**Kick-off: six-axis industrial robot arm**

Metalworking and packaging customers want one floor-mounted arm that can tend several machines or load pallets from a single spot. Smaller arms don't reach, and larger ones take up the aisle. We expect to build 400 a year. It is a mid-priced product: cost matters, but downtime costs these customers more.

**Work**
- Payload 10 kg, gripper included, its centre of mass up to 50 mm ahead of the tool face and 50 mm off its axis.
- Reach 2,010 mm from the base axis to the wrist centre.
- The base swings through at least 290° and the elbow through at least 240°, so that the arm can also work back over itself. The tool tilts at least 100° either way.
- Base, shoulder and elbow reach at least 160°/s, the wrist axes 280°/s.
- Repeatability ±0.1 mm or better.
- Two-shift running in a factory hall with dust and oil mist.

**Fit**
- Tool face to ISO 9409-1-40-4-M6.
- The base, with its sockets, stands within an 800 mm square.
- The arm weighs no more than 300 kg, for the customers' hoists.
- Drives and safety circuits stand in a separate cabinet on a 400 V three-phase supply. The cabinet is a separate project.

**Safety and service**
- The arm holds its pose when power fails.
- The three main axes need mechanical stops. A run into one at full speed and load must not break a main structural part. The repair afterwards must be cheap.
- Axis positions survive a power cut, and routine upkeep of whatever stores them.
- The wrist comes off on site as a unit, without being opened.

Processes and suppliers are open.

---

**What hangs on the shoulder**

The shoulder sets the size of everything below it, so I start with the arm stretched out level. I place the shoulder 180 mm ahead of the base axis and 550 mm up, and make the upper arm 765 mm. The forearm runs 1,052 mm forward from a point 165 mm above the elbow. Stretched, that is 180 + 765 + √(1052² + 165²) = 2,010 mm.

I estimate that the shoulder then holds about 790 N m, of which the 100 N payload is roughly 200. A 3 kW servo of 9.55 N m through a 121:1 cycloidal reducer gives 9.55 × 121 × 0.8 = 920 N m continuously. A 1.5 kW motor would give 465 and fail. A balancer would allow a smaller motor, but adds a spring, two pivots and upkeep to save one motor size, so I leave it out.

The elbow could be driven from the shoulder by a parallel link. That keeps a motor low, but the link folds flat long before 240°. I put the elbow motor on the elbow's own axis. The joint gets 270°, and the price is 6 kg at 765 mm, or 45 N m at the shoulder.

For the wrist I compare concentric shafts down the forearm with motors in the wrist itself. The shafts would add long tubes, bearings and bevel gears. Two 0.75 kg motors about 1.67 m from the shoulder cost only 1.5 × 9.81 × 1.67 = 25 N m, so they go into the root of the wrist fork.

**Six drives**

| Axis | Drive | Needed | Rated / peak, N m |
|---|---|---|---|
| J1 base | 3 kW, 3 × 36.75:1 | acceleration only | 840 / 2,450 |
| J2 shoulder | 3 kW, 121:1 | about 790 held | 920 / 2,770 |
| J3 elbow | 1.5 kW, 121:1 | about 270 held | 412 / 1,030 |
| J4 forearm roll | 400 W, 1.6 × 50:1 | about 21 | 51 / 127 |
| J5 tilt | 150 W, 1.25 × 80:1 | about 21 | 29 / 56 |
| J6 tool | 150 W, 1.25 × 50:1 | 100 N × 0.05 m = 5 | 21 / 44 |

The J4 and J5 figures are 100 N on a lever of √(185² + 50²) = 192 mm, plus about 2 N m for the head. With the arm out, I estimate 130 kg m² about J1, so its peak torque gives about 19 rad/s².

J1's motor stands off the axis and drives a hollow reducer through a spur pair, which leaves the centre free for cables. The 0.06 mm of play in that mesh, on a 75 mm radius and behind 36.75:1, is 0.04 mm at full reach. J4 has a hollow strain-wave unit behind a short belt. J5 and J6 each have a belt in one cheek of the fork, and J6 goes on through a mitre pair in the head. All motors and reducers are bought. Every motor has a spring-applied brake, which holds the pose without power, and a multi-turn encoder.

The reducers' own bearings carry the main joints. Each cycloidal output is centred by its spigot, with 0.04 mm of play. Its dowel stands in a slot that points at the axis, because a round hole would fight the spigot. Friction carries the torque: at the shoulder, twelve M12 screws at about 54 kN each on a 62 mm radius hold 6,000 N m at a friction of 0.15, against a peak of 2,770.

**Iron below, aluminium beyond**

The upper arm stands to one side of the joints, so the elbow can fold past it. It is a bowed box with 9 mm walls, about 105 mm wide and 119 deep at its slimmest, with a second moment of about 7 × 10⁶ mm⁴ there. The payload bends it by 163 N m on average. If it were that slim throughout, this would lower the tool by about 0.18 mm in ductile iron. The same section in aluminium would give 0.42 mm. I take iron, and the shoulder motor carries the weight. The turret is ductile iron too: I estimate up to 210 MPa where the shoulder runs into its stop, and a 400 MPa grade yields at about 250. The base's stop lug should see at most 160, so the base is plain cast iron. A 250 MPa grade keeps clearly less than its 250 in so thick a lug, so the grade has to be set and the lug checked against it before release. From the elbow outward each kilogram costs more torque, so elbow housing, extension tube (Ø96, 7 mm wall), fork and head are A356.

At 400 a year these are cored sand castings. Die-casting tools of this size wouldn't pay back, and weldments would need long seams and straightening. Casting asks for 1° of draft, blended ribs and 3 mm of stock on machined faces. The fork's two seats on the tilt axis are bored in one pass. Covers and motor plates are laser-cut. Pins, pulleys, the head's cap and the tool flange are turned.

**Cables through turning joints**

Two heavy-duty sockets sit on a box behind the base. The trunk, 23.7 mm across, rises through a 47 mm sleeve in J1. J1's 165° over 620 mm of free length is 266°/m, for torsion cable good for 360. At the shoulder a free loop of 617 mm serves a range that needs 514. The leads for elbow and wrist then run inside the upper arm, cross the elbow in a corrugated conduit, and those for the wrist pass on through J4. There, 185° over 1,160 mm is 160°/m, against 180 allowed.

The wrist's four leads part at connectors behind the elbow. To take the wrist off, the fitter unscrews those plugs, takes off the cable entry and the J4 cover, and undoes eight M8 screws at the fork's flange. The wrist stays closed. Two lithium cells behind a side panel keep the encoders' counts. Each has its own diode, so one holds while the other is changed.

**When an axis overruns**

A Ø22 pin under the turret meets polyurethane buffers on the base just past 165°. The drive's peak puts 2,450 / 0.152 = 16.1 kN on it, 44 mm below its seat: 680 MPa, in steel that yields at 750. A full-speed run brings about 700 J and bends the pin, which is then changed. Shoulder and elbow run into mild-steel sleeves. At the drive's peak these see 120 and 172 MPa, under their yields of 225 and 235. At full speed they fold, and one screw frees each. The elbow's can take 280 J, where a run brings about 200, and put some 100 MPa on the housing. Sand-cast A356 bears that only when hardened, so the drawing must call for T6. But the shoulder's start to fold only at 2,770 × 225 / 120 = 5,190 N m and harden to 360 MPa or more, which is 8,310, while J1's main bearing bears 4,900 for a moment. Before release they need more length and a wall thin enough to fold ring by ring at a steady force, above the drive's peak but below what that bearing bears, and still take the whole run. The bearing feels 3,230 N m when the shoulder gives 2,770, so the fold has to stay below 4,900 × 2,770 / 3,230 = 4,200 N m. On stops 129 and 144 mm from the axis that leaves 21.5 to 29 kN. The run's 770 J count the weight's work over the 18 mm that the present sleeves can fold. At the rear stop the weight pushes on with up to 790 / 0.144 = 5.5 kN, so the new ones need about (770 − 5.5 × 18) / (29 − 5.5) = 29 mm of folding, or 42 at 21.5 kN. Wall and length have to be found by crushing trial sleeves at the speed of a real run, since mild steel folds harder the faster it is struck. The length comes off the shoulder's travel, for which the brief sets no figure. The model still has the shorter, thicker-walled sleeves.

**Building it**

The turret is built aside with the J1 and J2 drives, then set on the base and screwed from below. The upper arm follows, then the elbow with its J3 and J4 drives, the extension tube and the finished wrist. The J4 belt goes in hung on its pulley and is led onto the large one through a hatch. Gauge pins through reamed holes set the zero of each axis.

**Check against the brief**

- Payload: held within the continuous torque at every axis. The shoulder has the least in hand, about 14%, and its load is an estimate. The mean torque over a working cycle, with its accelerations, is still to be worked out.
- Reach: met, 2,010 mm.
- Travel: met. Base 330° (290° asked), elbow 270° (240°), tilt ±120° (±100°).
- Speed: to be tested. The axes are set for 180 to 186°/s and 320 to 450°/s, but every motor then runs above its rated 3,000 rpm, J5's fastest at 53.3 × 100 = 5,330. Torque up there has to be proven.
- Repeatability: to be tested.
- Dust, oil mist and two-shift life: to be tested. Most joints have lip seals or O-rings, and covers have gaskets, but the tilt axis relies on its reducer and a sealed bearing. If mist gets past these, the fork needs lip seals there. The life of reducers and bearings has to be calculated for the same cycle.
- Tool face: met, with four M6 on a 40 mm circle, a 50 mm spigot and a 25 mm recess.
- Base: met, 526 mm wide and 681 deep with sockets, in a square of 800.
- Mass: the budget is 241 kg. My sum of the links comes to about 259, over budget but under 300. To be weighed link by link, as any excess beyond the shoulder takes from its 14%.
- Supply: J4 to J6 run on 200 V, which the cabinet's drives must provide.
- Holding without power: to be tested. Every motor has a brake, whose holding torque has to be confirmed.
- Stops: present on all three main axes. Cheap repair is not met at the shoulder as drawn, because a full-speed run there overloads J1's main bearing. The full-speed run is to be tested, at the shoulder with the new sleeves.
- Position memory and wrist removal: met by the layout. While the wrist is unplugged, its encoders live on their own capacitors, so after a long stop J5 and J6 may need zeroing again.
- Cost: not costed. Castings and bought drives have to be quoted before release.

Two weak spots remain. The J1 pin has only about 10% in hand at the drive's peak; a thicker one would bend less readily and pass more force to the base. The pin's steel therefore needs an upper as well as a lower limit of strength. And a full-torque stop of the shoulder puts an estimated 3,230 N m on J1's main bearing. It bears 4,900 for a moment but only 2,450 in work, so the controller must hold J2 to 10 rad/s² at full reach.

design.py (build123d, millimetres) builds the pieces and their assembly, and ends with product, the parts list, where each made piece names the folder of its shop programs. Its other words: bodies: what moves as one, the first standing still; joins: how the copies of a body hold; joints: a tree, each at 0 in the pose drawn; couples: gears, screws, belts and cables; cables: drawn only; order: each copy with the way it comes from, and how far; show: about six seconds of the product at work; stands: false if it is held, hung or bolted down; mounted: what a wall, door or bench holds; yearly: how many are made in a year; spec: the ratings, loads, sizes and flows of such a product; drives: what moves each axis; tools: tool points with their payload. Part 1 of 5:

FILE: design.py
"""Six-axis industrial robot arm: 10 kg payload, 2010 mm reach. The forearm points to -y, the shoulder and elbow motors to +x."""
import math
from dataclasses import dataclass
from functools import cache

from build123d import *


# ---------------------------------------------------------------- axes
J2_FORWARD, J2_HEIGHT = 180, 550
UPPER_ARM, ELBOW_RISE, FOREARM, WRIST = 765, 165, 1052, 135
J2_RANGE, J3_RANGE, OVERRUN = (-78, 160), (-190, 80), 2  # each meets a hard stop so far past both ends of its range
STOCK = 3  # on the machined faces of the castings
DRAFT = 1  # of the cast walls, from where the mould parts
LEAN = math.tan(math.radians(DRAFT))
BLEND_R, ROOT_R = 5, 3  # where pads and ribs, and where small lugs grow out of a casting
LEAD = 0.5  # lead-in chamfer of seats and shaft ends
PLAY, TIGHT, PRESS, SNUG = 0.04, 0.014, 0.02, 0.01  # on the diameter: a spigot's play; the interference of a large bearing's inner and outer ring, and of a small one's
SLIP, BOND = 0.02, 0.1  # play of a bearing's other ring, which is set with retaining compound; BOND where it has to find the line of a reducer's own bearing
DOWEL_FLOAT, DOWEL_CLEAR = 1, 2  # a reducer's dowel stands so far from either end of its slot, and from the floor
GASKET_T, GASKET_FITTED, FOAM_T, FOAM_FITTED = 1, 0.8, 1.5, 1  # nitrile under stiff covers, foam under thin ones
# Each axis is zeroed by a gauge pin through a pair of reamed holes, one in each link.
ZERO_PIN, J1_ZERO_R, J2_ZERO_R, J4_ZERO_R = 8, 164, 144, 80
J3_ZERO_PIN, J3_ZERO_R, J3_ZERO_ANGLE = 6, 88, 35
J5_ZERO_PIN, J5_ZERO_R, J5_ZERO_ANGLE = 4, 49, 135
J6_ZERO_PIN, J6_ZERO_AT = 4, 106  # across the cap's nose and the flange's skirt, so far from the wrist centre

# ---------------------------------------------------------------- base
FOOT_BOLT_R, FOOT_CORNER_R, FOOT_SIDE_R, FOOT_WAIST = 260, 38, 551, 220
FOOT_PAD, FOOT_TOP, FOOT_PAD_FROM = 5, 36, 212
BASE_TOP, DECK_UNDER, NECK_R, DECK_PAD_R = 181, 156, 140, 110
FLARE = [(141, 146), (147, 106), (157, 84), (171, 63), (190, 45), (214, FOOT_TOP)]  # radius, height
FLARE_INSIDE = [(129, 140), (136, 100), (160, 55), (182, 22)]
BOX_HALF, BOX_REAR, BOX_TOP, BOX_LOW, BOX_WALL = 125, 348, 200, 162, 8
PANEL_Y, PANEL_Z, PANEL_W, PANEL_H, PANEL_T = 293, 100, 78, 138, 2
PLATE_Z, PLATE_W, PLATE_H, PLATE_T = 102, 236, 180, 5  # connector plate
STOP_R, STOP_PIN_D = 152, 22
STOP_LUG_HALF, STOP_LUG_TOP, STOP_LUG_INSIDE, BUFFER_Y, BUFFER_Z = 15, 235, 131, 148, 222  # the buffers stand where the pin meets them, at 166 degrees
J1_DRAIN_R, J1_DRAIN_ANGLE, J1_DRAIN_Z, J1_DRAIN_D = 60, 40, 167, 8
STOP_PIN_SHANK, STOP_PIN_SCREW, STOP_BLOCK = 55, 10, 17  # depth of its seat, height of its set screw, half its block
J1_BUFFER = (25, 10, 6)  # diameter, height, stud

# ---------------------------------------------------------------- turret, from its underside
TURRET_Z, TURRET_R, TURRET_RIM = 266, 132, 94
J2_Z = J2_HEIGHT - TURRET_Z
CHEEK_R, CHEEK_IN, CHEEK_OUT, CHEEK_FOOT_OUT, CHEEK_REAR = 113, -39, 50, 86, -45
J2_MOTOR_X = 89
J2_STOP_R, J2_STOP_HALF, J2_STOP_H, J2_STOP_SPAN = 129, 12, 36, 28  # the block under the shoulder; its ends lie on rays from J2, so many degrees apart
GEAR_MODULE, PINION_TEETH, GEAR_TEETH, GEAR_BACKLASH = 2, 25, 75, 0.03  # off each gear: 0.06 in the mesh is 0.04 at full reach
GEAR_CENTRES = GEAR_MODULE * (PINION_TEETH + GEAR_TEETH) / 2
J1_MOTOR_ANGLE, J1_MOTOR_Z = 45, 105
GEAR_Z, GEAR_FACE, GEAR_ROOM_TOP, GEAR_BOSS_TOP = 36, 20, 63, 88
SLEEVE_D, SLEEVE_BORE, SLEEVE_TOP = 55, 47, 92

# ---------------------------------------------------------------- upper arm, from J2
ARM_OUTER = (-262, 328, 1250)  # bowed faces: apex, its height, radius
ARM_INNER = (-143, 365, 1600)
ARM_FLANK = (59, 550, 4400)
ARM_EDGE_R, ARM_BLEND_R, ARM_WALL = 14, 10, 9
LOW_HUB_R, LOW_HUB_X, LOW_FLOOR = 98, -79, -104
TOP_HUB_R, TOP_HUB_X, TOP_FLOOR = 78, -98, -120
ARM_BOSS_X, ARM_BOSS_D, ARM_BOSSES = -272, 33, (278, 506)
ARM_PORT, ARM_PORT_D = (-192, 215), 36  # the harness goes in through the rear flank
CONDUIT_X, CONDUIT_Y, CONDUIT_Z, CONDUIT_PAD_R = -140, 26, 320, 33  # and comes out through a pad on the inner face, beside the forearm's path
HORN_IN, HORN_OUT, HORN_H, HORN_TOP, J2_REAR_STOP_R = 118, 160, 29, 145, 144  # the horn behind the shoulder carries both J2 stops
J3_STOP_R, J3_STOP_IN, J3_STOP_OUT, J3_STOP_H = 89, 83, 103, 15.5  # the block behind the elbow carries both J3 stops

# ---------------------------------------------------------------- elbow housing, from J3
ELBOW_R, ELBOW_IN, J3_MOTOR_X = 84, -61, 24
DRUM_R, DRUM_REAR, DRUM_FRONT = 92, -42, -123
BARREL = ((83, -170), (74.5, -223))  # radius, front end
GUSSET_X, GUSSET_T = 37, 11
CAM_IN, CAM_OUT, CAM_H, DOG_H, DOG_ANGLES = 81, 96, 19, 35, (-12, 14)  # the cam on the rim, and below it the dog that meets the J3 stops
EAR_SPOT, EAR_HEADING, EAR_T = (112, -62), -60, 14  # the ear that holds the conduit, opposite the forearm
SOCKET_BOSS, SOCKET_BOSS_SPOTS = (13, 88, 40), [(0, 0), (0, -18)]  # for the bracket of the wrist's connectors
J4_SEAT, J4_CENTRES, J4_MOTOR_ANGLE, J4_PLATE_T, J4_PLATE_R = -106, 49, 74, 5, 82
J4_SLIDE, PLATE_TRAVEL = 4, 2  # the J4 motor slides in by so much to take its belt; the others, and outward all three, by 2

# ---------------------------------------------------------------- forearm, forward of J3
HUB_BACK, HUB_SHOULDER, HUB_FRONT, HUB_R = 126, 227, 288, 71
TUBE_FRONT, TUBE_R, TUBE_WALL = 503, 48, 7
FLANGE_R, FLANGE_PCD, FLANGE_SEAT, FLANGE_RECESS, FORK_CLOCK = 68, 120, 12, 86, 16
FLANGE_SPIGOT = FLANGE_RECESS - 0.1
NOTCH_R, NOTCH_STOCK, NOTCH_LENGTH = 8.5, 1.5, 32  # the notches are cored, and flare so that the sand holds

# ---------------------------------------------------------------- wrist, from its centre
FORK_END, FORK_TUBE_R = FOREARM - TUBE_FRONT, 39
FORK_R, FORK_SPAN, FORK_LEFT, FORK_RIGHT, FORK_BOSS_R = 56, 160, -95, 90, 60
GAP_LEFT, GAP_RIGHT, GAP_BACK = -47, 67, 97
COVER_R, COVER_T, COVER_SCREW_R, BELT_ROOM_R = 53, 3, 48, 43
J5_SEAT, J5_MOTOR_Y, J5_LEDGE = -58, 127.5, -68
J6_MOTOR_Y, J6_LEDGE, RIGHT_FLOOR, WRIST_PLATE_T = 175, 64, 76, 3
PLUG_WINDOW = (18, -20, 33)  # half width, sill and top of the window behind each wrist motor
FORK_CLIP_Y, FORK_CLIP_Z, FORK_LUG = 167, 27, (12, 14, 22.5)  # the lug over the J6 motor, to which the leads are clamped: thickness, width, lower end
HEAD_R, HEAD_HALF, HEAD_RIGHT, HEAD_FRONT = 54, 45, 65, 76
CAP_PLAN = (2 * HEAD_HALF, 103, 11)  # width, height, corner radius
CAP_FACE, CAP_NOSE, CAP_NOSE_R = 91, 111, 43
CARTRIDGE_D, CARTRIDGE_NOSE, CARTRIDGE_FLANGE_D = 36, 32, 50
J6_SEAT, J6_SEAL, J6_SKIRT, J6_FACE = 73, 94, 101.5, 118
TOOL_RING_D, TOOL_RING_FRONT = 77, 129
TOOL_PCD, TOOL_SPIGOT, TOOL_RECESS = 40, 50, 25  # ISO 9409-1-40-4-M6

# ---------------------------------------------------------------- standard parts
PITCH = {3: 0.5, 4: 0.7, 5: 0.8, 6: 1, 8: 1.25, 10: 1.5, 12: 1.75, 16: 2}
CLEARANCE = {3: 3.4, 4: 4.5, 5: 5.5, 6: 6.6, 8: 9, 10: 11, 12: 13.5, 16: 18}
CAP_HEAD = {3: (5.5, 2.5), 4: (7, 3), 5: (8.5, 4), 6: (10, 5), 8: (13, 6), 10: (16, 8), 12: (18, 10), 16: (24, 14)}  # ISO 4762: head, key
PLUG_THREAD = {8: (1, 8), 10: (1, 8), 16: (1.5, 10)}  # DIN 906: pitch, length
CONDUIT_D, CONDUIT_SCREWS = 28.5, [(-25, 0), (25, 0)]  # corrugated conduit NW 23, and the screws of its fittings


@dataclass(frozen=True)
class Servo:
    frame: float
    pilot: float
    pilot_h: float
    pcd: float
    screw: int
    flange: float
    body: float
    length: float
    shaft: float
    shaft_l: float
    socket: tuple = ()  # power socket: place behind the flange, width, length, height, diameter
    plinth: tuple = ()  # under that socket: margin, height


SERVO_130 = Servo(130, 110, 5, 145, 8, 12, 159, 221, 24, 55, (113, 52, 55, 49, 29))
SERVO_100 = Servo(100, 95, 4, 115, 6, 10, 165, 201, 19, 45, (112, 42, 46, 50, 25), (4, 11))
SERVO_60 = Servo(64, 50, 3, 70, 5, 8, 140, 140, 14, 30)
SERVO_40 = Servo(40, 30, 2.5, 46, 4, 6, 108, 108, 8, 25)


@dataclass(frozen=True)
class Cycloid:
    """Sizes along the axis count from the face that the case is screwed to, toward the output, but back away from it."""
    flange: float
    spigot: float
    back: float
    thick: float
    output: float
    face: float
    case_bolts: tuple  # count, circle, thread
    output_bolts: tuple
    hub: float  # of the input gear
    sunk: float = 0  # depth of the counterbores for the case screws


J1_UNIT = Cycloid(252, 199, 8, 58, 176, 89, (14, 233, 10), (9, 140, 12), 96, 13)
J2_UNIT = Cycloid(222, 182, 36, 27, 160, 45, (16, 204, 8), (12, 124, 12), 40, 9)
J3_UNIT = Cycloid(159, 136, 24, 25, 118, 42, (16, 148, 6), (9, 88, 10), 32)
J4_CASE, J4_OUTPUT, J4_CASE_BOLTS, J4_OUTPUT_BOLTS = 110, 85, (12, 102, 4), (12, 72, 4)
J5_CASE, J5_PILOT, J5_OUTPUT, J5_CASE_BOLTS, J5_OUTPUT_BOLTS = 82, 63, 40, (6, 73, 5), (6, 27, 5)
J6_CASE, J6_OUTPUT, J6_CASE_BOLTS, J6_OUTPUT_BOLTS = 80, 68, (8, 74, 3), (16, 62, 3)
CARTRIDGE_BOLTS, GEAR_BOLTS, SLEEVE_BOLTS, FLANGE_BOLTS = (4, 42, 3), (6, 85, 5), (4, 76, 5), (8, FLANGE_PCD, 8)


@dataclass(frozen=True)
class Stop:
    """A mild steel sleeve, screwed down through its floor, with a cellular buffer in its mouth."""
    d: float
    bore: float
    length: float
    floor: float
    screw: int
    proud: float  # of the buffer


# A run into the stop at full speed, stretched and loaded, brings 560 J at J2 and 135 J at J3, with rotor and weight 770 and 200. The sleeve folds, and is then changed:
# J2's at 42 to 64 kN over 18 mm takes 950 J, with at most 210 MPa in the iron block and horn; J3's at 16 to 24 kN over 14 mm takes 280 J, with 100 MPa in the dog.
J2_STOP, J3_STOP = Stop(22, 16, 32, 4, 5, 3), Stop(14, 10.5, 27, 3, 4, 2)

X, Y, Z = Vector(1, 0, 0), Vector(0, 1, 0), Vector(0, 0, 1)


# ================================================================ sketches
def polar(r, angle):
    return r * math.cos(math.radians(angle)), r * math.sin(math.radians(angle))


def ring(bolts, start=None):
    """The spots of a bolt circle, which begins half a pitch from the plane's x."""
    count, pcd = bolts[:2]
    return [polar(pcd / 2, (180 / count if start is None else start) + k * 360 / count) for k in range(count)]


def grid(w, h):
    return [(u * w / 2, v * h / 2) for u, v in ((1, 1), (-1, 1), (-1, -1), (1, -1))]


def about(centre, spots):
    return [(centre[0] + u, centre[1] + v) for u, v in spots]


def facing(way, x=0, y=0, z=0):
    """The plane through a point that looks that way. Upright planes have their y up."""
    return Plane((x, y, z), x_dir=X if way.Z else Z.cross(way), z_dir=way)


def back(plane, offset=0):
    """The plane at an offset, looking the other way."""
    return Plane(plane.origin + plane.z_dir * offset, x_dir=plane.x_dir, z_dir=-plane.z_dir)


def closed(plane, bends):
    """A face from its corners, each given as the point where it is entered, the heading there and the point where it is left."""
    edges = []
    for (enter, heading, leave), (following, *_) in zip(bends, bends[1:] + bends[:1]):
        if (leave - enter).length > 1e-6:
            edges.append(Edge.make_tangent_arc(enter, heading, leave))
        if (following - leave).length > 1e-6:
            edges.append(Edge.make_line(leave, following))
    face = Face(Wire(edges))
    return plane * (face if face.normal_at().Z > 0 else -face)


def outline(plane, corners):
    """A polygon of corners (x, y) or (x, y, radius)."""
    points, bends = [Vector(*c[:2]) for c in corners], []
    for k, (corner, point) in enumerate(zip(corners, points)):
        before, after = (point - points[k - 1]).normalized(), (points[(k + 1) % len(points)] - point).normalized()
        reach = corner[2] * math.tan(math.radians(before.get_angle(after)) / 2) if len(corner) > 2 else 0
        bends.append((point - before * reach, before, point + after * reach))
    return closed(plane, bends)


def wrapped(plane, circles):
    """What a string encloses that runs anticlockwise round circles (x, y, radius); it passes inside those with a negative radius."""
    normals = []
    for (x0, y0, r0), (x1, y1, r1) in zip(circles, circles[1:] + circles[:1]):
        run = Vector(x1 - x0, y1 - y0)
        lean = (r0 - r1) / run.length
        normals.append(run.normalized() * lean + run.normalized().cross(Z) * math.sqrt(1 - lean * lean))
    return closed(plane, [(Vector(x, y) + normals[k - 1] * r, Z.cross(normals[k - 1]), Vector(x, y) + normals[k] * r) for k, (x, y, r) in enumerate(circles)])


def rect(plane, x0, x1, y0, y1, r=0):
    return outline(plane, [(x0, y0, r), (x1, y0, r), (x1, y1, r), (x0, y1, r)])


def centred(plane, w, h, r=0, at=(0, 0)):
    return rect(plane, at[0] - w / 2, at[0] + w / 2, at[1] - h / 2, at[1] + h / 2, r)


def leaning(plane, x0, x1, half):
    """A rectangle from x0 to x1 whose ends lean in by the draft, both ways from the plane's x axis."""
    return outline(plane, [(x0, 0), (x0 + half * LEAN, -half), (x1 - half * LEAN, -half), (x1, 0), (x1 - half * LEAN, half), (x0 + half * LEAN, half)])


def disc(plane, d, at=(0, 0)):
    return plane * Pos(*at) * Face(Wire.make_circle(d / 2))


def sector(plane, r0, r1, start, end):
    arcs = [Edge.make_circle(r, start_angle=start, end_angle=end) for r in (r0, r1)]
    face = Face(Wire([*arcs, *(Edge.make_line(polar(r0, a), polar(r1, a)) for a in (start, end))]))
    return plane * (face if face.normal_at().Z > 0 else -face)


def section(profile, plane=Plane.XY):
    """Half a section of (radius, height) corners, to be revolved about the plane's z."""
    return outline(Plane(plane.origin, x_dir=plane.x_dir, z_dir=-plane.y_dir), profile)


def axis_of(plane):
    return Axis(plane.origin, plane.z_dir)


def chamfered(profile):
    """A profile with its corners (radius, height, chamfer) broken."""
    out = []
    for k, corner in enumerate(profile):
        point = Vector(*corner[:2])
        for other in (profile[k - 1], profile[(k + 1) % len(profile)]) if len(corner) > 2 else (None,):
            cut = point + (Vector(*other[:2]) - point).normalized() * corner[2] if other else point
            out.append((round(cut.X, 3), round(cut.Y, 3)))
    return out


def rim(shape, axis, at):
    """The edges that lie in the plane at that place along an axis."""
    return shape.edges().filter_by(lambda e: all(abs((e @ t).dot(axis) - at) < 1e-4 for t in (0, 0.4, 1)))


# ================================================================ machined features
@dataclass(frozen=True)
class Holes:
    """Holes that go down from a plane. kind: drill, ream or tap (d is then the thread, depth its length)."""
    name: str
    kind: str
    plane: Plane
    spots: list
    d: float
    depth: float
    through: bool = False
    counterbore: tuple = ()  # diameter, and how far it rises above the plane
    countersink: float = 0
    onward: float = 0  # a passage that is drilled on to this depth
    fine: float = 0  # the pitch of a fine thread
    drill_point: float = 140

    @property
    def pitch(self):
        return (self.fine or PITCH[self.d]) if self.kind == "tap" else 0

    @property
    def drill(self):
        return round(self.d - self.pitch + 0.01, 1) if self.kind == "tap" else self.d

    @property
    def drilled(self):
        return self.onward or self.depth + (0 if self.through else 2.5 * self.pitch)

    def solids(self):
        r, core = self.d / 2, self.drill / 2
        top = [(0, self.counterbore[1]), (self.counterbore[0] / 2, self.counterbore[1]), (self.counterbore[0] / 2, 0)] if self.counterbore else [(0, 0)]
        mouth = [(self.countersink / 2, 0), (r, r - self.countersink / 2)] if self.countersink else [(r, 0)]
        point = [(core, -self.depth), (core, -self.drilled)] if self.drilled > self.depth else []
        tip = 0 if self.through or self.kind == "ream" else core / math.tan(math.radians(self.drill_point / 2))
        hole = Solid.revolve(section([*top, *mouth, (r, -self.depth), *point, (0, -self.drilled - tip)]), 360, Axis.Z)
        return [self.plane * Pos(*spot) * hole for spot in self.spots]


@dataclass(frozen=True)
class Seat:
    """A round face or bore, cut down to its floor on the plane from rise above it. cored: the hole that it starts from."""
    name: str
    plane: Plane
    d: float
    rise: float
    cored: float = 0
    lead: float = 0  # height of a fit's mouth, which is chamfered

    def solids(self):
        r = self.d / 2
        mouth = [(r, self.lead - LEAD), (r + LEAD, self.lead), (r, self.lead)] if self.lead else []
        top = [(r, self.rise)] if self.rise > self.lead else []
        return [Solid.revolve(section([(0, 0), (r, 0), *mouth, *top, (0, self.rise)], self.plane), 360, axis_of(self.plane))]


@dataclass(frozen=True)
class Flat:
    """A face or pocket of w by h with corners of r, cut down to the plane from rise above it. cored: the narrow side of an opening in it."""
    name: str
    plane: Plane
    w: float
    h: float
    r: float
    rise: float
    cored: float = 0

    def solids(self):
        return [Solid.extrude(centred(self.plane, self.w, self.h, self.r), self.plane.z_dir * self.rise)]


@dataclass(frozen=True)
class DowelSlot:
    """Takes the dowel of a reducer's output. The spigot centres the joint, so the slot points at its axis, and only the flanks hold the dowel."""
    name: str
    seat: Plane
    unit: Cycloid

    @property
    def plane(self):
        return self.seat.shift_origin(self.seat.from_local_coords(*dowel_spot(self.unit.output_bolts)))

    @property
    def size(self):
        width = dowel_d(self.unit) + PLAY
        return width + 2 * DOWEL_FLOAT, width

    @property
    def depth(self):
        return dowel_d(self.unit) + DOWEL_CLEAR

    def solids(self):
        (length, width), down = self.size, -self.plane.z_dir
        mouth = centred(self.plane, length + 2 * LEAD, width + 2 * LEAD, width / 2 + LEAD)
        return [Solid.extrude(centred(self.plane, length, width, width / 2), down * self.depth), Solid.extrude_taper(mouth, down * LEAD, 45)]


def cutters(cuts):
    return [solid for cut in cuts for solid in cut.solids()]


def tapped(name, plane, bolts, depth, start=None, **more):
    return Holes(name, "tap", plane, ring(bolts, start), bolts[2], depth, **more)


def cleared(name, plane, bolts, depth, start=None, **more):
    return Holes(name, "drill", plane, ring(bolts, start), CLEARANCE[bolts[2]], depth, True, **more)


def named(cuts, name):
    return next(cut for cut in cuts if cut.name == name)


def motor_bolts(servo):
    return 4, servo.pcd, servo.screw


def dowel_spot(bolts):
    return [(bolts[1] / 2, 0)]


# ================================================================ base
FOOT_BOLTS = (3, 2 * FOOT_BOLT_R, 16)
PANEL_FACE, PLATE_FACE = facing(-X, -BOX_HALF - 1, PANEL_Y, PANEL_Z), facing(Y, 0, BOX_REAR, PLATE_Z)
PANEL_OPENING, PLATE_OPENING, BULKHEAD_OPENING = (PANEL_W - 26, PANEL_H - 28, 8), (PLATE_W - 32, PLATE_H - 30, 12), (96, 84, 36)
PANEL_SPOTS = grid(PANEL_W - 14, PANEL_H - 12)
PLATE_SPOTS = grid(PLATE_W - 14, PLATE_H - 14) + [(0, side * (PLATE_H / 2 - 7)) for side in (1, -1)]
BULKHEAD_FACE, BULKHEAD, BULKHEAD_SPOTS = facing(Y, 0, 190, 98), (112, 100), grid(94, 82)
J1_FACE = facing(-Z, z=TURRET_Z)
J1_OUTPUT_Z = TURRET_Z - J1_UNIT.face
BASE_EARTH = Holes("earth screw", "tap", facing(X, BOX_HALF, PANEL_Y, 60), [(0, 0)], 5, BOX_WALL, True)
J1_BUFFER_STUDS = [Holes("buffer stud", "tap", facing(side * X, side * STOP_LUG_HALF, BUFFER_Y, BUFFER_Z), [(0, 0)], J1_BUFFER[2], 10) for side in (1, -1)]
# J1's grease goes in at the top of the turret, down through the reducer, and out through the deck
J1_DRAIN = Holes("J1 drain port", "tap", facing(Vector(polar(1, J1_DRAIN_ANGLE)), *polar(NECK_R + 1, J1_DRAIN_ANGLE), J1_DRAIN_Z), [(0, 0)], 10, 12, onward=NECK_R - J1_DRAIN_R, fine=1, drill_point=118)


def foot_plan(z):
    with BuildSketch(Plane.XY.offset(z)) as plan:
        Circle(2 * FOOT_BOLT_R)
        for spot in ring(FOOT_BOLTS, -90):
            with Locations(Vector(spot).normalized() * (FOOT_SIDE_R - FOOT_WAIST)):
                Circle(FOOT_SIDE_R, mode=Mode.INTERSECT)
        fillet(plan.vertices().filter_by(lambda v: Vector(v).length > FOOT_BOLT_R), FOOT_CORNER_R)
    return plan.sketch


@cache
def base_bell():
    """The foot and the flare, solid, with their draft."""
    with BuildPart() as bell:
        extrude(foot_plan(FOOT_PAD), FOOT_TOP - FOOT_PAD, taper=1.5)
        fillet(rim(bell, Z, FOOT_TOP), 4)
        with BuildSketch(Plane.XZ):
            with BuildLine():
                Spline(*FLARE, tangents=((0.025, -1), (1, -0.12)))
                Polyline(FLARE[-1], (0, FOOT_TOP), (0, BASE_TOP + STOCK), (DECK_PAD_R - 1, BASE_TOP + STOCK), (DECK_PAD_R, BASE_TOP), (NECK_R, BASE_TOP), FLARE[0])
            make_face()
        revolve(axis=Axis.Z)
        fillet(rim(bell, Z, BASE_TOP).sort_by(SortBy.LENGTH)[-1], 4)
    return bell.part


def box_body(wall):
    """The connector box, which slopes and narrows toward the flare; with a wall, the room inside it."""
    half, rear = BOX_HALF - wall, BOX_REAR + STOCK - 3 * wall
    with BuildPart() as box:
        extrude(outline(Plane.XY.offset(FOOT_PAD + wall), [(-half, rear), (-half, 160 + wall / 2, 60), (-45 + wall, 75), (45 - wall, 75), (half, 160 + wall / 2, 60), (half, rear)]), BOX_TOP)
        extrude(outline(Plane.YZ, [(60, 0), (400, 0), (400, BOX_TOP - wall), (288, BOX_TOP - wall, 60), (165, BOX_LOW - wall, 150), (60, BOX_LOW - wall)]), 150, both=True, mode=Mode.INTERSECT)
        fillet(box.edges().filter_by(lambda e: min((e @ t).Z for t in (0, 1)) > BOX_LOW - wall - 1 and abs((e @ 0.5).X) > 50), 4)
    return box.part


@cache
def base_rooms():
    """The bell, open below; the box, open behind and with a port into the bell; and the box's side opening"""
    with BuildPart() as bell:
        revolve(section([(0, -10), (FLARE_INSIDE[-1][0], -10), *((r, z, 40) for r, z in FLARE_INSIDE[:0:-1]), (FLARE_INSIDE[0][0] - 2, DECK_UNDER - STOCK, 12), (23, DECK_UNDER - STOCK), (23, BASE_TOP + 10), (0, BASE_TOP + 10)]), Axis.Z)
    with BuildPart() as box:
        add(box_body(BOX_WALL))
        revolve(section([(0, 0), (205, 0), (205, 30), (170, 62), (147, 106), (141, 170), (0, 170)]), Axis.Z, mode=Mode.SUBTRACT)
        extrude(centred(BULKHEAD_FACE.offset(STOCK), *BULKHEAD, 8), -70, mode=Mode.SUBTRACT)
        extrude(rect(BULKHEAD_FACE.offset(-2), -BULKHEAD[0] / 2, BULKHEAD[0] / 2, 0, BULKHEAD[1]), -65, mode=Mode.SUBTRACT)  # solid under the stop lug
        extrude(centred(BULKHEAD_FACE.offset(10), *BULKHEAD_OPENING), -100)
        extrude(centred(PLATE_FACE.offset(-30), *PLATE_OPENING), 90)
    with BuildPart() as side:
        extrude(centred(PANEL_FACE.offset(-14), *PANEL_OPENING), 20)
    return bell.part, box.part, side.part


@cache
def base_casting():
    with BuildPart() as base:
        add(base_bell())
        with BuildPart():
            extrude(foot_plan(-STOCK), FOOT_PAD + STOCK)
            extrude(outline(Plane.XY.offset(-10), [polar(2 * FOOT_PAD_FROM, a) for a in (90, 210, 330)]), 20, mode=Mode.SUBTRACT)
        add(box_body(0))
        extrude(centred(PANEL_FACE.offset(-2), PANEL_W, PANEL_H, 6), 2 + STOCK)
        extrude(rect(Plane.XY.offset(158), -9, 9, -NECK_R - 6, -NECK_R + 8, 3), BASE_TOP - 158)  # J1 zero mark
        fillet(base.edges(Select.NEW), ROOT_R)
        with BuildPart():  # J1 stop lug
            extrude(outline(Plane.YZ, [(STOP_LUG_INSIDE, 150), (190, 150), (175, STOP_LUG_TOP, 4), (STOP_LUG_INSIDE, STOP_LUG_TOP, 4)]), 2 * STOP_LUG_HALF, both=True)
            flank = [(2 * STOP_LUG_HALF, 150, 0), (STOP_LUG_HALF, BUFFER_Z - 16, 20), (STOP_LUG_HALF, STOP_LUG_TOP, 0)]
            extrude(outline(Plane.XZ, flank + [(-x, z, r) for x, z, r in flank[::-1]]), 200, both=True, mode=Mode.INTERSECT)
        fillet(base.edges(Select.NEW), ROOT_R)
        add(base_rooms(), mode=Mode.SUBTRACT)
    return base.part


BASE_CUTS = [
    *(Flat("foot pad", Plane((*polar(256, a), 0), x_dir=(*polar(1, a + 90), 0), z_dir=-Z), 250, 110, 12, STOCK + 2) for a in (-90, 30, 150)),
    Seat("deck underside", facing(-Z, z=DECK_UNDER), 168, STOCK, 46),
    cleared("J1 output screws", facing(-Z, z=DECK_UNDER), J1_UNIT.output_bolts, J1_OUTPUT_Z - DECK_UNDER),
    tapped("sleeve screws", facing(-Z, z=DECK_UNDER), SLEEVE_BOLTS, 12),
    Seat("deck", facing(Z, z=BASE_TOP), 2 * DECK_PAD_R + 3, STOCK, 46),
    Seat("J1 output seat", facing(Z, z=J1_OUTPUT_Z), J1_UNIT.output + PLAY, 4, 46, 4),
    Seat("sleeve bore", facing(Z, z=DECK_UNDER - 1), SLEEVE_D + 0.1, J1_OUTPUT_Z - DECK_UNDER + 1, 46, J1_OUTPUT_Z - DECK_UNDER + 1),
    DowelSlot("J1 dowel slot", facing(Z, z=J1_OUTPUT_Z), J1_UNIT),
    Holes("J1 drain passage", "drill", facing(Z, z=J1_OUTPUT_Z), [polar(J1_DRAIN_R, J1_DRAIN_ANGLE)], J1_DRAIN_D, J1_OUTPUT_Z - J1_DRAIN_Z, drill_point=118),
    Holes("J1 zero pin", "ream", facing(Z, z=STOP_LUG_TOP), [(0, J1_ZERO_R)], ZERO_PIN, 14),
    Holes("fitting screws", "tap", facing(Z, 0, BOX_REAR - 11, BOX_TOP), [(side * (BOX_HALF - 30), 0) for side in (1, -1)], 8, 10),
    Holes("floor bolts", "drill", facing(Z, z=FOOT_TOP - 2), ring(FOOT_BOLTS, -90), CLEARANCE[16], FOOT_TOP - 2, True, (40, 3)),
    Holes("floor dowels", "ream", facing(Z, z=FOOT_TOP), [(-62, -224), (62, -224)], 12, FOOT_TOP, True),
    Flat("connector plate face", PLATE_FACE, 2 * BOX_HALF + 8, 204, 6, STOCK, PLATE_H - 36),
    Holes("connector plate screws", "tap", PLATE_FACE, PLATE_SPOTS, 5, 10),
    Flat("bulkhead face", BULKHEAD_FACE, BULKHEAD[0] + 4, BULKHEAD[1] + 4, 6, STOCK, 60),
    Holes("bulkhead screws", "tap", BULKHEAD_FACE, BULKHEAD_SPOTS, 5, 10),
    Flat("side panel face", PANEL_FACE, PANEL_W + 4, PANEL_H + 4, 6, STOCK, PANEL_W - 36),
    Holes("side panel screws", "tap", PANEL_FACE, PANEL_SPOTS, 4, BOX_WALL + 1, True),
    *J1_BUFFER_STUDS,
    J1_DRAIN,
    BASE_EARTH,
]


def make_base():
    with BuildPart() as base:
        add(base_casting())
        add(cutters(BASE_CUTS), mode=Mode.SUBTRACT)
    return base.part


# ================================================================ turret
J2_FACE = facing(-X, CHEEK_IN, -J2_FORWARD, J2_Z)
J2_MOTOR_FACE = facing(X, J2_MOTOR_X, -J2_FORWARD, J2_Z)
J1_MOTOR_FACE = Plane((*polar(GEAR_CENTRES, J1_MOTOR_ANGLE), J1_MOTOR_Z), x_dir=(*polar(1, J1_MOTOR_ANGLE - 90), 0), z_dir=Z)
WEB = Plane((CHEEK_IN, -47, 0), x_dir=(*polar(1, 119), 0), z_dir=(*polar(1, 29), 0))  # the web with the arched window
TURRET_CLIP = Holes("harness clip screw", "tap", facing(Y, 10, -J2_FORWARD + 88, J2_Z + 130), [(0, 0)], 6, 12)
TRUNK_CLIP = Holes("trunk clip screw", "tap", facing(Y, -24, -44, J2_Z), [(0, 0)], 6, 12)
STOP_PIN_LOCK = Holes("stop pin screw", "tap", facing(-Y, 0, -STOP_R - STOP_BLOCK, STOP_PIN_SCREW), [(0, 0)], 5, STOP_BLOCK - STOP_PIN_D / 2 + 1, True)
J1_ZERO_LUG = 18
# J1 takes 1300 g of grease and J2 1450, which leaves room for it to expand
TURRET_PLUGS = [  # grease ports for DIN 906 taper plugs
    Holes("J1 fill port", "tap", facing(Z, -45, 45, GEAR_ROOM_TOP + 11), [(0, 0)], 10, 11, True, (16, 2), fine=1),
    Holes("J2 grease ports", "tap", facing(X, CHEEK_OUT - 1, -J2_FORWARD, J2_Z), [(0, 76), (0, -76)], 10, 14, True, (16, 14), fine=1),
]


def cheek_profile(x, rear=CHEEK_REAR):
    return wrapped(Plane.YZ.offset(x), [(-J2_FORWARD, J2_Z, CHEEK_R), (-123, 70 - STOCK, 70), (rear, -STOCK, 0), (rear - 40, 190, 40)])


@cache
def turret_rooms():
    """The J1 gear room, the pinion's bore, the J2 grease room and the hollow of the cheek"""
    with BuildPart() as gears:
        revolve(section([(0, -10), (95, -10), (95, 14), (82, 28), (82, GEAR_ROOM_TOP, 5), (31, GEAR_ROOM_TOP), (31, J1_MOTOR_Z + STOCK), (0, J1_MOTOR_Z + STOCK)]), Axis.Z)
    with BuildPart() as pinion:
        extrude(disc(J1_MOTOR_FACE.offset(10), 64), -(J1_MOTOR_Z - 19))
    with BuildPart() as grease:
        revolve(section([(0, 10), (87, 10), (87, -77, 8), (50, -77, 8), (50, -102, 5), (22, -102), (22, -140), (0, -140)], J2_FACE), axis_of(J2_FACE))
    with BuildPart() as hollow:
        extrude(outline(Plane.YZ.offset(CHEEK_IN + 16), [(-238, 178, 8), (-200, GEAR_BOSS_TOP, 12), (-36, GEAR_BOSS_TOP), (-36, 178)]), 68)
    return gears.part, pinion.part, grease.part, hollow.part


@cache
def turret_pocket():
    """The pocket in the front of the cheek's foot."""
    with BuildPart() as pocket:
        extrude(rect(facing(-Y, 0, -138, 0), 18, 76, -20, 64, 12), 90)
        fillet(rim(pocket, Y, -138), 8)
    return pocket.part


def tray_plan(z):
    return wrapped(Plane.XY.offset(z), [(0, 0, TURRET_R - 10), (-20, -160, 38), (20, -150, 35)])


@cache
def turret_casting():
    with BuildPart() as turret:
        with BuildPart() as drum:
            extrude(wrapped(Plane.XY.offset(-STOCK), [(0, 0, TURRET_R), (-20, -160, 48), (20, -150, 45)]), TURRET_RIM + STOCK)
            fillet(rim(drum, Z, TURRET_RIM), 3)
            extrude(cheek_profile(0, 2 * TURRET_R), 150, both=True, mode=Mode.INTERSECT)
            extrude(tray_plan(GEAR_ROOM_TOP + 12), 30, mode=Mode.SUBTRACT)
            extrude(sector(Plane.XY.offset(38), 94, TURRET_R - 10, 100, 245), 40, mode=Mode.SUBTRACT)
        with BuildPart() as cheek:
            extrude(cheek_profile(CHEEK_IN), 140)
            extrude(outline(Plane.XZ, [(-60, -10), (CHEEK_FOOT_OUT + 8, -10), (CHEEK_OUT, J2_Z - 20), (CHEEK_OUT, 420), (-60, 420)]), 400, mode=Mode.INTERSECT)
            fillet(cheek.edges().filter_by(lambda e: min((e @ t).X for t in (0, 1)) > 40 and (e @ 0.5).Z > 0 and len(e.vertices()) > 1 and not (abs((e @ 0).Z - (e @ 1).Z) < 1e-3 and e.geom_type == GeomType.LINE)), 4)
        extrude(disc(J2_FACE, 2 * CHEEK_R), STOCK)
        extrude(centred(J2_MOTOR_FACE.offset(STOCK), 132, 132, 12), -(J2_MOTOR_X + STOCK - 45))
        fillet(turret.edges(Select.NEW), BLEND_R)
        extrude(disc(Plane.XY.offset(GEAR_ROOM_TOP), 104), GEAR_BOSS_TOP - GEAR_ROOM_TOP)  # boss of the centre gear's bearing
        extrude(centred(J1_MOTOR_FACE.offset(STOCK), 132, 132, 14), -48)
        fillet(turret.edges(Select.NEW), BLEND_R)
        extrude(disc(J1_MOTOR_FACE.offset(-40), 88), -45)
        fillet(turret.edges(Select.NEW), BLEND_R)
        with BuildPart():
            extrude(outline(WEB, [(-24, 36), (141, 36), (141, 94, 20), (78, 205, 60), (-24, 267)]), 12)
            extrude(outline(WEB.offset(-1), [(1, 60), (64, 60), (64, 166, 31), (1, 166, 31)]), 14, mode=Mode.SUBTRACT)
            extrude(disc(Plane.XY, 2 * TURRET_R - 1), 300, mode=Mode.INTERSECT)
        extrude(wrapped(J2_FACE, [(0, J2_ZERO_R, 13), (-20, 106, 0), (20, 106, 0)]), -19)  # J2 zero lug
        extrude(outline(J2_FACE.offset(-19), [(-20, 106), (20, 106), (17, 128, 3), (-17, 128, 3)]), -43)
        extrude(rect(J2_FACE.offset(-8), -88, -56, 60, 146, 4), -52)  # cable anchor
        with BuildPart() as block:  # J2 stop block
            heights, slope = (J2_STOP_HALF - J2_STOP_R, -J2_STOP_HALF - J2_STOP_R), math.tan(math.radians(J2_STOP_SPAN))
            extrude(outline(J2_FACE.offset(J2_STOP_H), [*((v * slope, v, 2) for v in heights), *((0, v, 2) for v in heights[::-1])]), -J2_STOP_H - 5)
            fillet(rim(block, X, CHEEK_IN - J2_STOP_H), 1.5)
        fillet(turret.edges(Select.NEW), ROOT_R)
        extrude(rect(Plane.XY.offset(-STOCK), -STOP_BLOCK, STOP_BLOCK, -STOP_R - STOP_BLOCK, -120, 4), 30)  # block for the stop pin
        extrude(disc(TRUNK_CLIP.plane, 22), -30)
        extrude(disc(facing(X, 76, -172, 36), 23), 25)
        fillet(turret.edges(Select.NEW), ROOT_R)
        extrude(wrapped(Plane.XY.offset(-STOCK), [(0, J1_ZERO_R, 11), (-22, TURRET_R - 8, 0), (22, TURRET_R - 8, 0)]), J1_ZERO_LUG + STOCK)
        add([turret_pocket(), *turret_rooms()], mode=Mode.SUBTRACT)
    return turret.part


TURRET_CUTS = [
    Flat("underside", facing(-Z), 290, 364, 12, STOCK + 2),
    Holes("J1 zero pin", "ream", facing(-Z, 0, J1_ZERO_R), [(0, 0)], ZERO_PIN, J1_ZERO_LUG, True),
    Seat("J1 case seat", facing(-Z, z=J1_UNIT.back + 2), J1_UNIT.spigot + PLAY, J1_UNIT.back + 2, 188, J1_UNIT.back + 2),
    Seat("centre gear bearing seat", facing(-Z, z=GEAR_ROOM_TOP + 10), 90 + SLIP, 10, 62, 10),
    Seat("bearing relief", facing(-Z, z=GEAR_ROOM_TOP + 11), 83, 1, 62),
    Seat("sleeve seal seat", facing(-Z, z=GEAR_ROOM_TOP + 19), 72, 8, 62, 8),
    tapped("J1 case screws", facing(-Z), J1_UNIT.case_bolts, 18),
    Seat("stop pin seat", facing(-Z, 0, -STOP_R, STOP_PIN_SHANK), STOP_PIN_D, STOP_PIN_SHANK, 0, STOP_PIN_SHANK),
    Seat("J1 motor face", J1_MOTOR_FACE, 182, STOCK, 64),
    Seat("J1 motor seat", J1_MOTOR_FACE.offset(-7), SERVO_130.pilot + PLAY, 7, 64, 7),
    tapped("J1 motor screws", J1_MOTOR_FACE, motor_bolts(SERVO_130), 16),
    Seat("J2 face", J2_FACE, 2 * CHEEK_R + 2, STOCK, 174),
    Seat("J2 case seat", J2_FACE.offset(-J2_UNIT.back - 2), J2_UNIT.spigot + PLAY, J2_UNIT.back + 2, 174, J2_UNIT.back + 2),
    tapped("J2 case screws", J2_FACE, J2_UNIT.case_bolts, 21),
    Holes("J2 zero pin", "ream", J2_FACE, [(0, J2_ZERO_R)], ZERO_PIN, 19, True),
    Holes("stop block screw", "tap", J2_FACE.offset(J2_STOP_H), [(-29, -J2_STOP_R)], 6, 10),  # for a pad that shortens the range
    Holes("clamp screws", "tap", J2_FACE, [(-104, -166), (-80, -166)], 4, 7),
    STOP_PIN_LOCK,
    Flat("J2 motor face", J2_MOTOR_FACE, 140, 140, 12, STOCK),
    Seat("J2 motor seat", J2_MOTOR_FACE.offset(-7), SERVO_130.pilot + PLAY, 7, 44, 7),
    Seat("J2 seal seat", J2_MOTOR_FACE.offset(-20), 62, 13, 44, 13),
    tapped("J2 motor screws", J2_MOTOR_FACE, motor_bolts(SERVO_130), 16),
    Holes("tooling holes", "drill", facing(-Z), [polar(112, a * 360 / J1_UNIT.case_bolts[0]) for a in (5, 7, 9)], 6.6, 38, True),
    TURRET_CLIP,
    TRUNK_CLIP,
    *TURRET_PLUGS,
]


def make_turret():
    with BuildPart() as turret:
        add(turret_casting())
        add(cutters(TURRET_CUTS), mode=Mode.SUBTRACT)
    return turret.part


# ================================================================ upper arm
LOW_FACE, TOP_FACE = facing(X, LOW_HUB_X), facing(X, TOP_HUB_X, 0, UPPER_ARM)
LOW_RECESS, TOP_RECESS = CHEEK_IN - J2_UNIT.face, ELBOW_IN - J3_UNIT.face
LOW_SEAT, TOP_SEAT = back(facing(-X, LOW_RECESS)), back(facing(-X, TOP_RECESS, 0, UPPER_ARM))
GREASE_DISH, DISH_DEPTH = 56, 6
ARM_PLUGS = [Holes("grease outlet", "tap", facing(-X, floor - STOCK, 0, z), [(0, 0)], 8, seat - DISH_DEPTH - floor + STOCK, True, fine=1) for floor, seat, z in ((LOW_FLOOR, LOW_RECESS, 0), (TOP_FLOOR, TOP_RECESS, UPPER_ARM))]
ARM_DRAINS = Holes("drain and tooling holes", "drill", facing(-X, -148), [(side * 14, z) for z in (HORN_TOP + 7, UPPER_ARM - 112) for side in (1, -1)], 6.6, 36, True)
ARM_LUG = polar(J3_ZERO_R, 180 - J3_ZERO_ANGLE)
CONDUIT_FACE = facing(X, CONDUIT_X, CONDUIT_Y, CONDUIT_Z)
CONDUIT_THREADS = Holes("conduit screws", "tap", CONDUIT_FACE, CONDUIT_SCREWS, 5, 13, True)


def stop_seat(face, stop, r, height, angle, turn):
    """The thread for a stop whose buffer ends squarely on the ray at that angle; turn: the way it looks round the joint."""
    onward = Vector(0, *polar(1, angle + 90 * turn))
    tip = face.from_local_coords((*polar(r, angle), height))
    return Holes("stop screw", "tap", Plane(tip - onward * (stop.length + stop.proud), x_dir=X, z_dir=onward), [(0, 0)], stop.screw, 10)


J2_STOP_SEATS = [stop_seat(LOW_FACE, J2_STOP, r, CHEEK_IN - LOW_HUB_X - J2_STOP_H + J2_STOP.d / 2 + 1, ray - end - turn * OVERRUN, turn)
                 for r, ray, end, turn in zip((J2_REAR_STOP_R, J2_STOP_R), (J2_STOP_SPAN - 90, 270), J2_RANGE, (-1, 1))]
J3_STOP_SEATS = [stop_seat(TOP_FACE, J3_STOP, J3_STOP_R, J3_STOP_H - J3_STOP.d / 2, 180 - flank + end - turn * OVERRUN, turn) for flank, end, turn in zip(DOG_ANGLES[::-1], J3_RANGE, (1, -1))]

def on_flank(x, z):
    """The plane that touches the rear flank at that place."""
    apex, height, radius = ARM_FLANK
    normal = Vector(0, math.sqrt(radius ** 2 - (height - z) ** 2), height - z) / radius
    return Plane(Vector(x, apex + radius, height) - normal * radius, x_dir=-X, z_dir=normal)


ARM_EARTH = Holes("earth screw", "tap", on_flank(ARM_PORT[0], ARM_PORT[1] + 50), [(0, 0)], 5, ARM_WALL, True)


def bow(plane, arc, inward, lean=0):
    """The drum behind a bowed face, moved inward by a wall; lean: how it narrows to both sides of the plane."""
    apex, height, radius = arc
    r, middle = radius - inward, plane.shift_origin(plane.from_local_coords((apex + radius, height)))
    return Solid.revolve(section([(0, -320), (r - 320 * lean, -320), *[(r, 0)] * bool(lean), (r - 320 * lean, 320), (0, 320)], middle), 360, axis_of(middle))


def arm_beam(wall, low, high):
    """The bowed box section between the hubs; with a wall, the room inside it."""
    with BuildPart() as beam:
        extrude(rect(Plane.XY.offset(low), -300, -50, -120, 120), high - low)
        add(bow(Plane.XZ, ARM_OUTER, wall, LEAN), mode=Mode.INTERSECT)
        add([bow(Plane.XZ, ARM_INNER, -wall, -LEAN), bow(facing(X), ARM_FLANK, -wall), bow(facing(-X), ARM_FLANK, -wall)], mode=Mode.SUBTRACT)
        fillet(beam.edges().filter_by(lambda e: e.length > (high - low) / 2 and abs((e @ 0.5).Y) > 1), ARM_EDGE_R - wall * 0.7)
    return beam.part


def keyhole(x, height, r, reach, neck):
    """A pocket's outline: round about the joint, with a narrower tongue along the arm."""
    way = math.copysign(1, reach)
    with BuildSketch(Plane.YZ.offset(x)) as pocket:
        with Locations((0, height)):
            Circle(r)
        add(wrapped(Plane.XY, [(0, height, neck + 14), (0, height + reach - way * neck, neck)]))
        fillet(pocket.vertices().filter_by(lambda v: 20 < way * (v.Y - height) < r and abs(v.X) > 1), 30)
    return pocket.sketch


@cache
def arm_skin():
    with BuildPart() as arm:
        revolve(section([(0, STOCK), (LOW_HUB_R + 4, STOCK), (LOW_HUB_R + 4, -7, 3), (LOW_HUB_R, -12, 6), (LOW_HUB_R - 5, -190), (0, -190)], LOW_FACE), axis_of(LOW_FACE))
        revolve(section([(0, STOCK), (TOP_HUB_R, STOCK), (TOP_HUB_R - 3, -135), (0, -135)], TOP_FACE), axis_of(TOP_FACE))
        split(bisect_by=Plane.XZ, keep=Keep.BOTTOM)
        add(arm_beam(0, 10, UPPER_ARM - 28).split(Plane.XZ, Keep.BOTTOM))
        fillet(arm.edges(Select.NEW).filter_by(lambda e: (e @ 0.5).Y > 1), ARM_BLEND_R)
        mirror(about=Plane.XZ)
        add(bow(Plane.XZ, ARM_OUTER, 0.2, LEAN), mode=Mode.INTERSECT)
        for z in ARM_BOSSES:
            revolve(section([(0, STOCK), (ARM_BOSS_D / 2, STOCK - 0.5), (ARM_BOSS_D / 2 + 1, -30), (0, -30)], facing(-X, ARM_BOSS_X, 0, z)), Axis((0, 0, z), X))
            fillet(arm.edges(Select.NEW), ROOT_R)
        with BuildPart():  # conduit pad, widest where the mould parts
            extrude(wrapped(CONDUIT_FACE.offset(STOCK), [(0, 0, CONDUIT_PAD_R), *((-CONDUIT_Y, side * (CONDUIT_PAD_R - 5.5), 6) for side in (1, -1))]), -18)
            extrude(leaning(Plane.XY, ARM_BOSS_X, CONDUIT_X + STOCK, 70), UPPER_ARM, mode=Mode.INTERSECT)
        fillet(arm.edges(Select.NEW), ROOT_R)
    return arm.part


@cache
def arm_room():
    """Both pockets, and the hollow that joins them."""
    with BuildPart() as room:
        add(arm_beam(ARM_WALL, 145, UPPER_ARM - 120))
        for height, r, reach, neck, floor, ledge in ((0, LOW_HUB_R - 13, 161, 47, LOW_FLOOR, -146), (UPPER_ARM, TOP_HUB_R - 10, -131, 34, TOP_FLOOR, -142)):
            extrude(keyhole(ledge, height, r, reach, neck), -150)
            revolve(section([(0, floor - STOCK), (r - 7, floor - STOCK), (r - 7, floor - 16), (r - 1, floor - 22), (r - 1, ledge - 5), (0, ledge - 5)], facing(X, z=height)), Axis((0, 0, height), X))
        for port in (on_flank(*ARM_PORT), CONDUIT_FACE):
            extrude(disc(port, ARM_PORT_D), 2 * ARM_WALL, both=True)
    return room.part


@cache
def arm_casting():
    with BuildPart() as arm:
        add(arm_skin())
        extrude(wrapped(TOP_FACE.offset(STOCK), [(*ARM_LUG, 11), *((*polar(72, 180 - J3_ZERO_ANGLE + side * 16), 0) for side in (1, -1))]), -14 - STOCK)  # J3 zero lug
        fillet(arm.edges(Select.NEW), ROOT_R)
        extrude(rect(TOP_FACE.offset(-2), -44, -20, -112, -70, 4), -34)
        extrude(sector(TOP_FACE.offset(-2), TOP_HUB_R - 6, J3_STOP_OUT, -81, -31), -20)  # J3 stop block, on its foot
        with BuildPart():
            extrude(sector(TOP_FACE.offset(-2), J3_STOP_IN, J3_STOP_OUT, -81, -31), J3_STOP_H + 2)
            for seat in J3_STOP_SEATS:
                split(bisect_by=seat.plane, keep=Keep.BOTTOM)
        with BuildPart():  # horn, on its web
            revolve(section(chamfered([(HORN_IN, -2), (HORN_IN, HORN_H), (HORN_OUT, HORN_H, 8), (HORN_OUT, -2)]), LOW_FACE), axis_of(LOW_FACE), 120)
            for seat in J2_STOP_SEATS:
                split(bisect_by=seat.plane, keep=Keep.BOTTOM)
            revolve(section([(LOW_HUB_R - 6, -2), (HORN_OUT, -2), (HORN_OUT, -10), (LOW_HUB_R - 6, -29)], LOW_FACE.rotated((20, 0, 0))), axis_of(LOW_FACE), 75)
            split(bisect_by=Plane.XY.offset(HORN_TOP), keep=Keep.BOTTOM)
            extrude(disc(LOW_FACE.offset(HORN_H), 2 * ZERO_PIN, (0, J2_ZERO_R)), -14)  # boss for the J2 zero pin
        extrude(outline(Plane.XZ, [(LOW_HUB_X - 4, LOW_HUB_R - 6), (LOW_HUB_X - 4, HORN_TOP - 4), (LOW_HUB_X - 53, 120), (LOW_HUB_X - 53, LOW_HUB_R - 6)]), 8, both=True)  # its rib
        add(arm_room(), mode=Mode.SUBTRACT)
        extrude([disc(seat.offset(-DISH_DEPTH), GREASE_DISH) for seat in (LOW_SEAT, TOP_SEAT)], 20, mode=Mode.SUBTRACT)
    return arm.part


ARM_CUTS = [
    Seat("J2 face", LOW_FACE, 2 * LOW_HUB_R + 12, STOCK, GREASE_DISH),
    Seat("J2 output seat", LOW_SEAT, J2_UNIT.output + PLAY, LOW_HUB_X - LOW_RECESS, GREASE_DISH, LOW_HUB_X - LOW_RECESS),
    cleared("J2 output screws", LOW_SEAT, J2_UNIT.output_bolts, LOW_RECESS - LOW_FLOOR + STOCK),
    DowelSlot("J2 dowel slot", LOW_SEAT, J2_UNIT),
    Holes("J2 zero pin", "ream", LOW_FACE.offset(HORN_H), [(0, J2_ZERO_R)], ZERO_PIN, 10),
    Seat("J3 face", TOP_FACE, 2 * TOP_HUB_R + 4, STOCK, GREASE_DISH),
    Seat("J3 zero lug", TOP_FACE.shift_origin(TOP_FACE.from_local_coords(ARM_LUG)), 40, STOCK),
    Seat("J3 output seat", TOP_SEAT, J3_UNIT.output + PLAY, TOP_HUB_X - TOP_RECESS, GREASE_DISH, TOP_HUB_X - TOP_RECESS),
    cleared("J3 output screws", TOP_SEAT, J3_UNIT.output_bolts, TOP_RECESS - TOP_FLOOR + STOCK),
    DowelSlot("J3 dowel slot", TOP_SEAT, J3_UNIT),
    Holes("J3 zero pin", "ream", TOP_FACE, [ARM_LUG], J3_ZERO_PIN, 14, True),
    *(Seat("screw seat", back(seat, floor - seat.origin.X).shift_origin(seat.from_local_coords((*spot, floor - seat.origin.X))), CAP_HEAD[bolts[2]][0] + 3, STOCK)
      for seat, floor, bolts in ((LOW_SEAT, LOW_FLOOR, J2_UNIT.output_bolts), (TOP_SEAT, TOP_FLOOR, J3_UNIT.output_bolts)) for spot in ring(bolts)),
    *ARM_PLUGS,
    ARM_DRAINS,
    ARM_EARTH,
    *J2_STOP_SEATS,
    *J3_STOP_SEATS,
    Flat("conduit pad", CONDUIT_FACE, 2 * CONDUIT_PAD_R + 8, 2 * CONDUIT_PAD_R + 8, 6, STOCK),
    CONDUIT_THREADS,
    *(Seat("clamp boss", facing(-X, ARM_BOSS_X, 0, z), ARM_BOSS_D + 5, STOCK) for z in ARM_BOSSES),
    Holes("clamp screws", "tap", facing(-X, ARM_BOSS_X), [(u, z) for z in ARM_BOSSES for u in (-10, 10)], 5, 10),
]


def make_upper_arm():
    with BuildPart() as arm:
        add(arm_casting())
        add(cutters(ARM_CUTS), mode=Mode.SUBTRACT)
    return arm.part


# ================================================================ elbow housing
J3_FACE, J3_MOTOR_FACE = facing(-X, ELBOW_IN), facing(X, J3_MOTOR_X)
J4_AXIS = facing(-Y, z=ELBOW_RISE)  # its z counts forward of J3
J4_FACE, DRUM_FACE = facing(Y, 0, J4_SEAT, ELBOW_RISE), facing(Y, 0, DRUM_REAR, ELBOW_RISE)
J4_MOTOR_SPOT = polar(J4_CENTRES, 180 - J4_MOTOR_ANGLE)
J4_PLATE_SPOTS = [polar(81, a) for a in (20, 62, 150)] + [polar(74, a) for a in (-3, -45, -90, -135, -177)]
BELT_ROOM_D, PULLEY_ROOM_D, PULLEY_ROOM_FROM = 134, 148, 18  # the room is wider at the top
GUSSET_BOSS = facing(-Z, GUSSET_X + 4, -172, 63)
BARREL_FRONT = -BARREL[1][1]
# The 100 frame has no flange to spare round its pilot, so J3's motor O-ring lies on the floor of the seat, under the pilot's end
J3_MOTOR_SEAT, J3_MOTOR_CORD = 6, 2.5  # the seat's depth, the O-ring's cord
J3_MOTOR_RING_D = SERVO_100.pilot - 2 * J3_MOTOR_CORD
ELBOW_PLUGS = Holes("J3 grease ports", "tap", facing(Y, -2, 76), [(0, -22), (0, 4)], 10, 12, counterbore=(16, 9), onward=44, fine=1)  # J3 takes 550 g of grease
SOCKET_BOSS_THREADS = Holes("bracket screws", "tap", facing(Y, *SOCKET_BOSS), SOCKET_BOSS_SPOTS, 6, 14)
EAR_THREADS = Holes("conduit screws", "tap", Plane((ELBOW_IN + EAR_T, *EAR_SPOT), x_dir=(0, *polar(1, EAR_HEADING - 90)), z_dir=X), CONDUIT_SCREWS, 5, EAR_T, True)
BELT_WINDOW = Holes("belt window", "tap", facing(X, 86, -55.5, ELBOW_RISE + 22), [(0, 0)], 16, 12, counterbore=(20, 6), onward=24, fine=PLUG_THREAD[16][0])  # it looks squarely at the middle of the J4 belt's free run
ELBOW_EYES = Holes("tooling holes", "drill", J3_FACE, [polar(93, a) for a in (135, 190, 245)], 8, 14, True)  # three lugs behind the rim hold the casting on the mill
SIDE_PAD = facing(-X, -100, -83, ELBOW_RISE + 3)


def belt_room(plane):
    with BuildSketch(plane) as room:
        Circle(PULLEY_ROOM_D / 2)
        add(rect(Plane.XY, -100, 100, PULLEY_ROOM_FROM, 100), mode=Mode.INTERSECT)
        Circle(BELT_ROOM_D / 2)
    return room.sketch


@cache
def elbow_rooms():
    """The J3 grease room; the belt room with the barrel and the neck"""
    with BuildPart() as grease:
        revolve(section([(0, 45), (64, 45), (64, -32, 6), (40, -52), (40, -64, 5), (18, -64), (18, -100), (0, -100)], J3_FACE), axis_of(J3_FACE))
    with BuildPart() as drive:
        revolve(section([(0, -60), (J4_PLATE_R + J4_SLIDE + 2, -60), (J4_PLATE_R + J4_SLIDE + 2, -DRUM_REAR - STOCK), (BELT_ROOM_D / 2, -DRUM_REAR - STOCK), (BELT_ROOM_D / 2, 94, 4), (51, 94), (51, -J4_SEAT - STOCK), (44, -J4_SEAT - STOCK), (44, 120), (59, 120, 4), (59, 240), (0, 240)], J4_AXIS), axis_of(J4_AXIS))
        extrude(outline(Plane.YZ.offset(-22), [(-66, 20, 4), (-78, 20, 4), (-94, 80), (-66, 80)]), 62)
        extrude(rect(facing(Y, 0, -94), -74, 52, 72, 150, 14), 32)
        extrude(belt_room(J4_AXIS.offset(30)), 45)
    return grease.part, drive.part
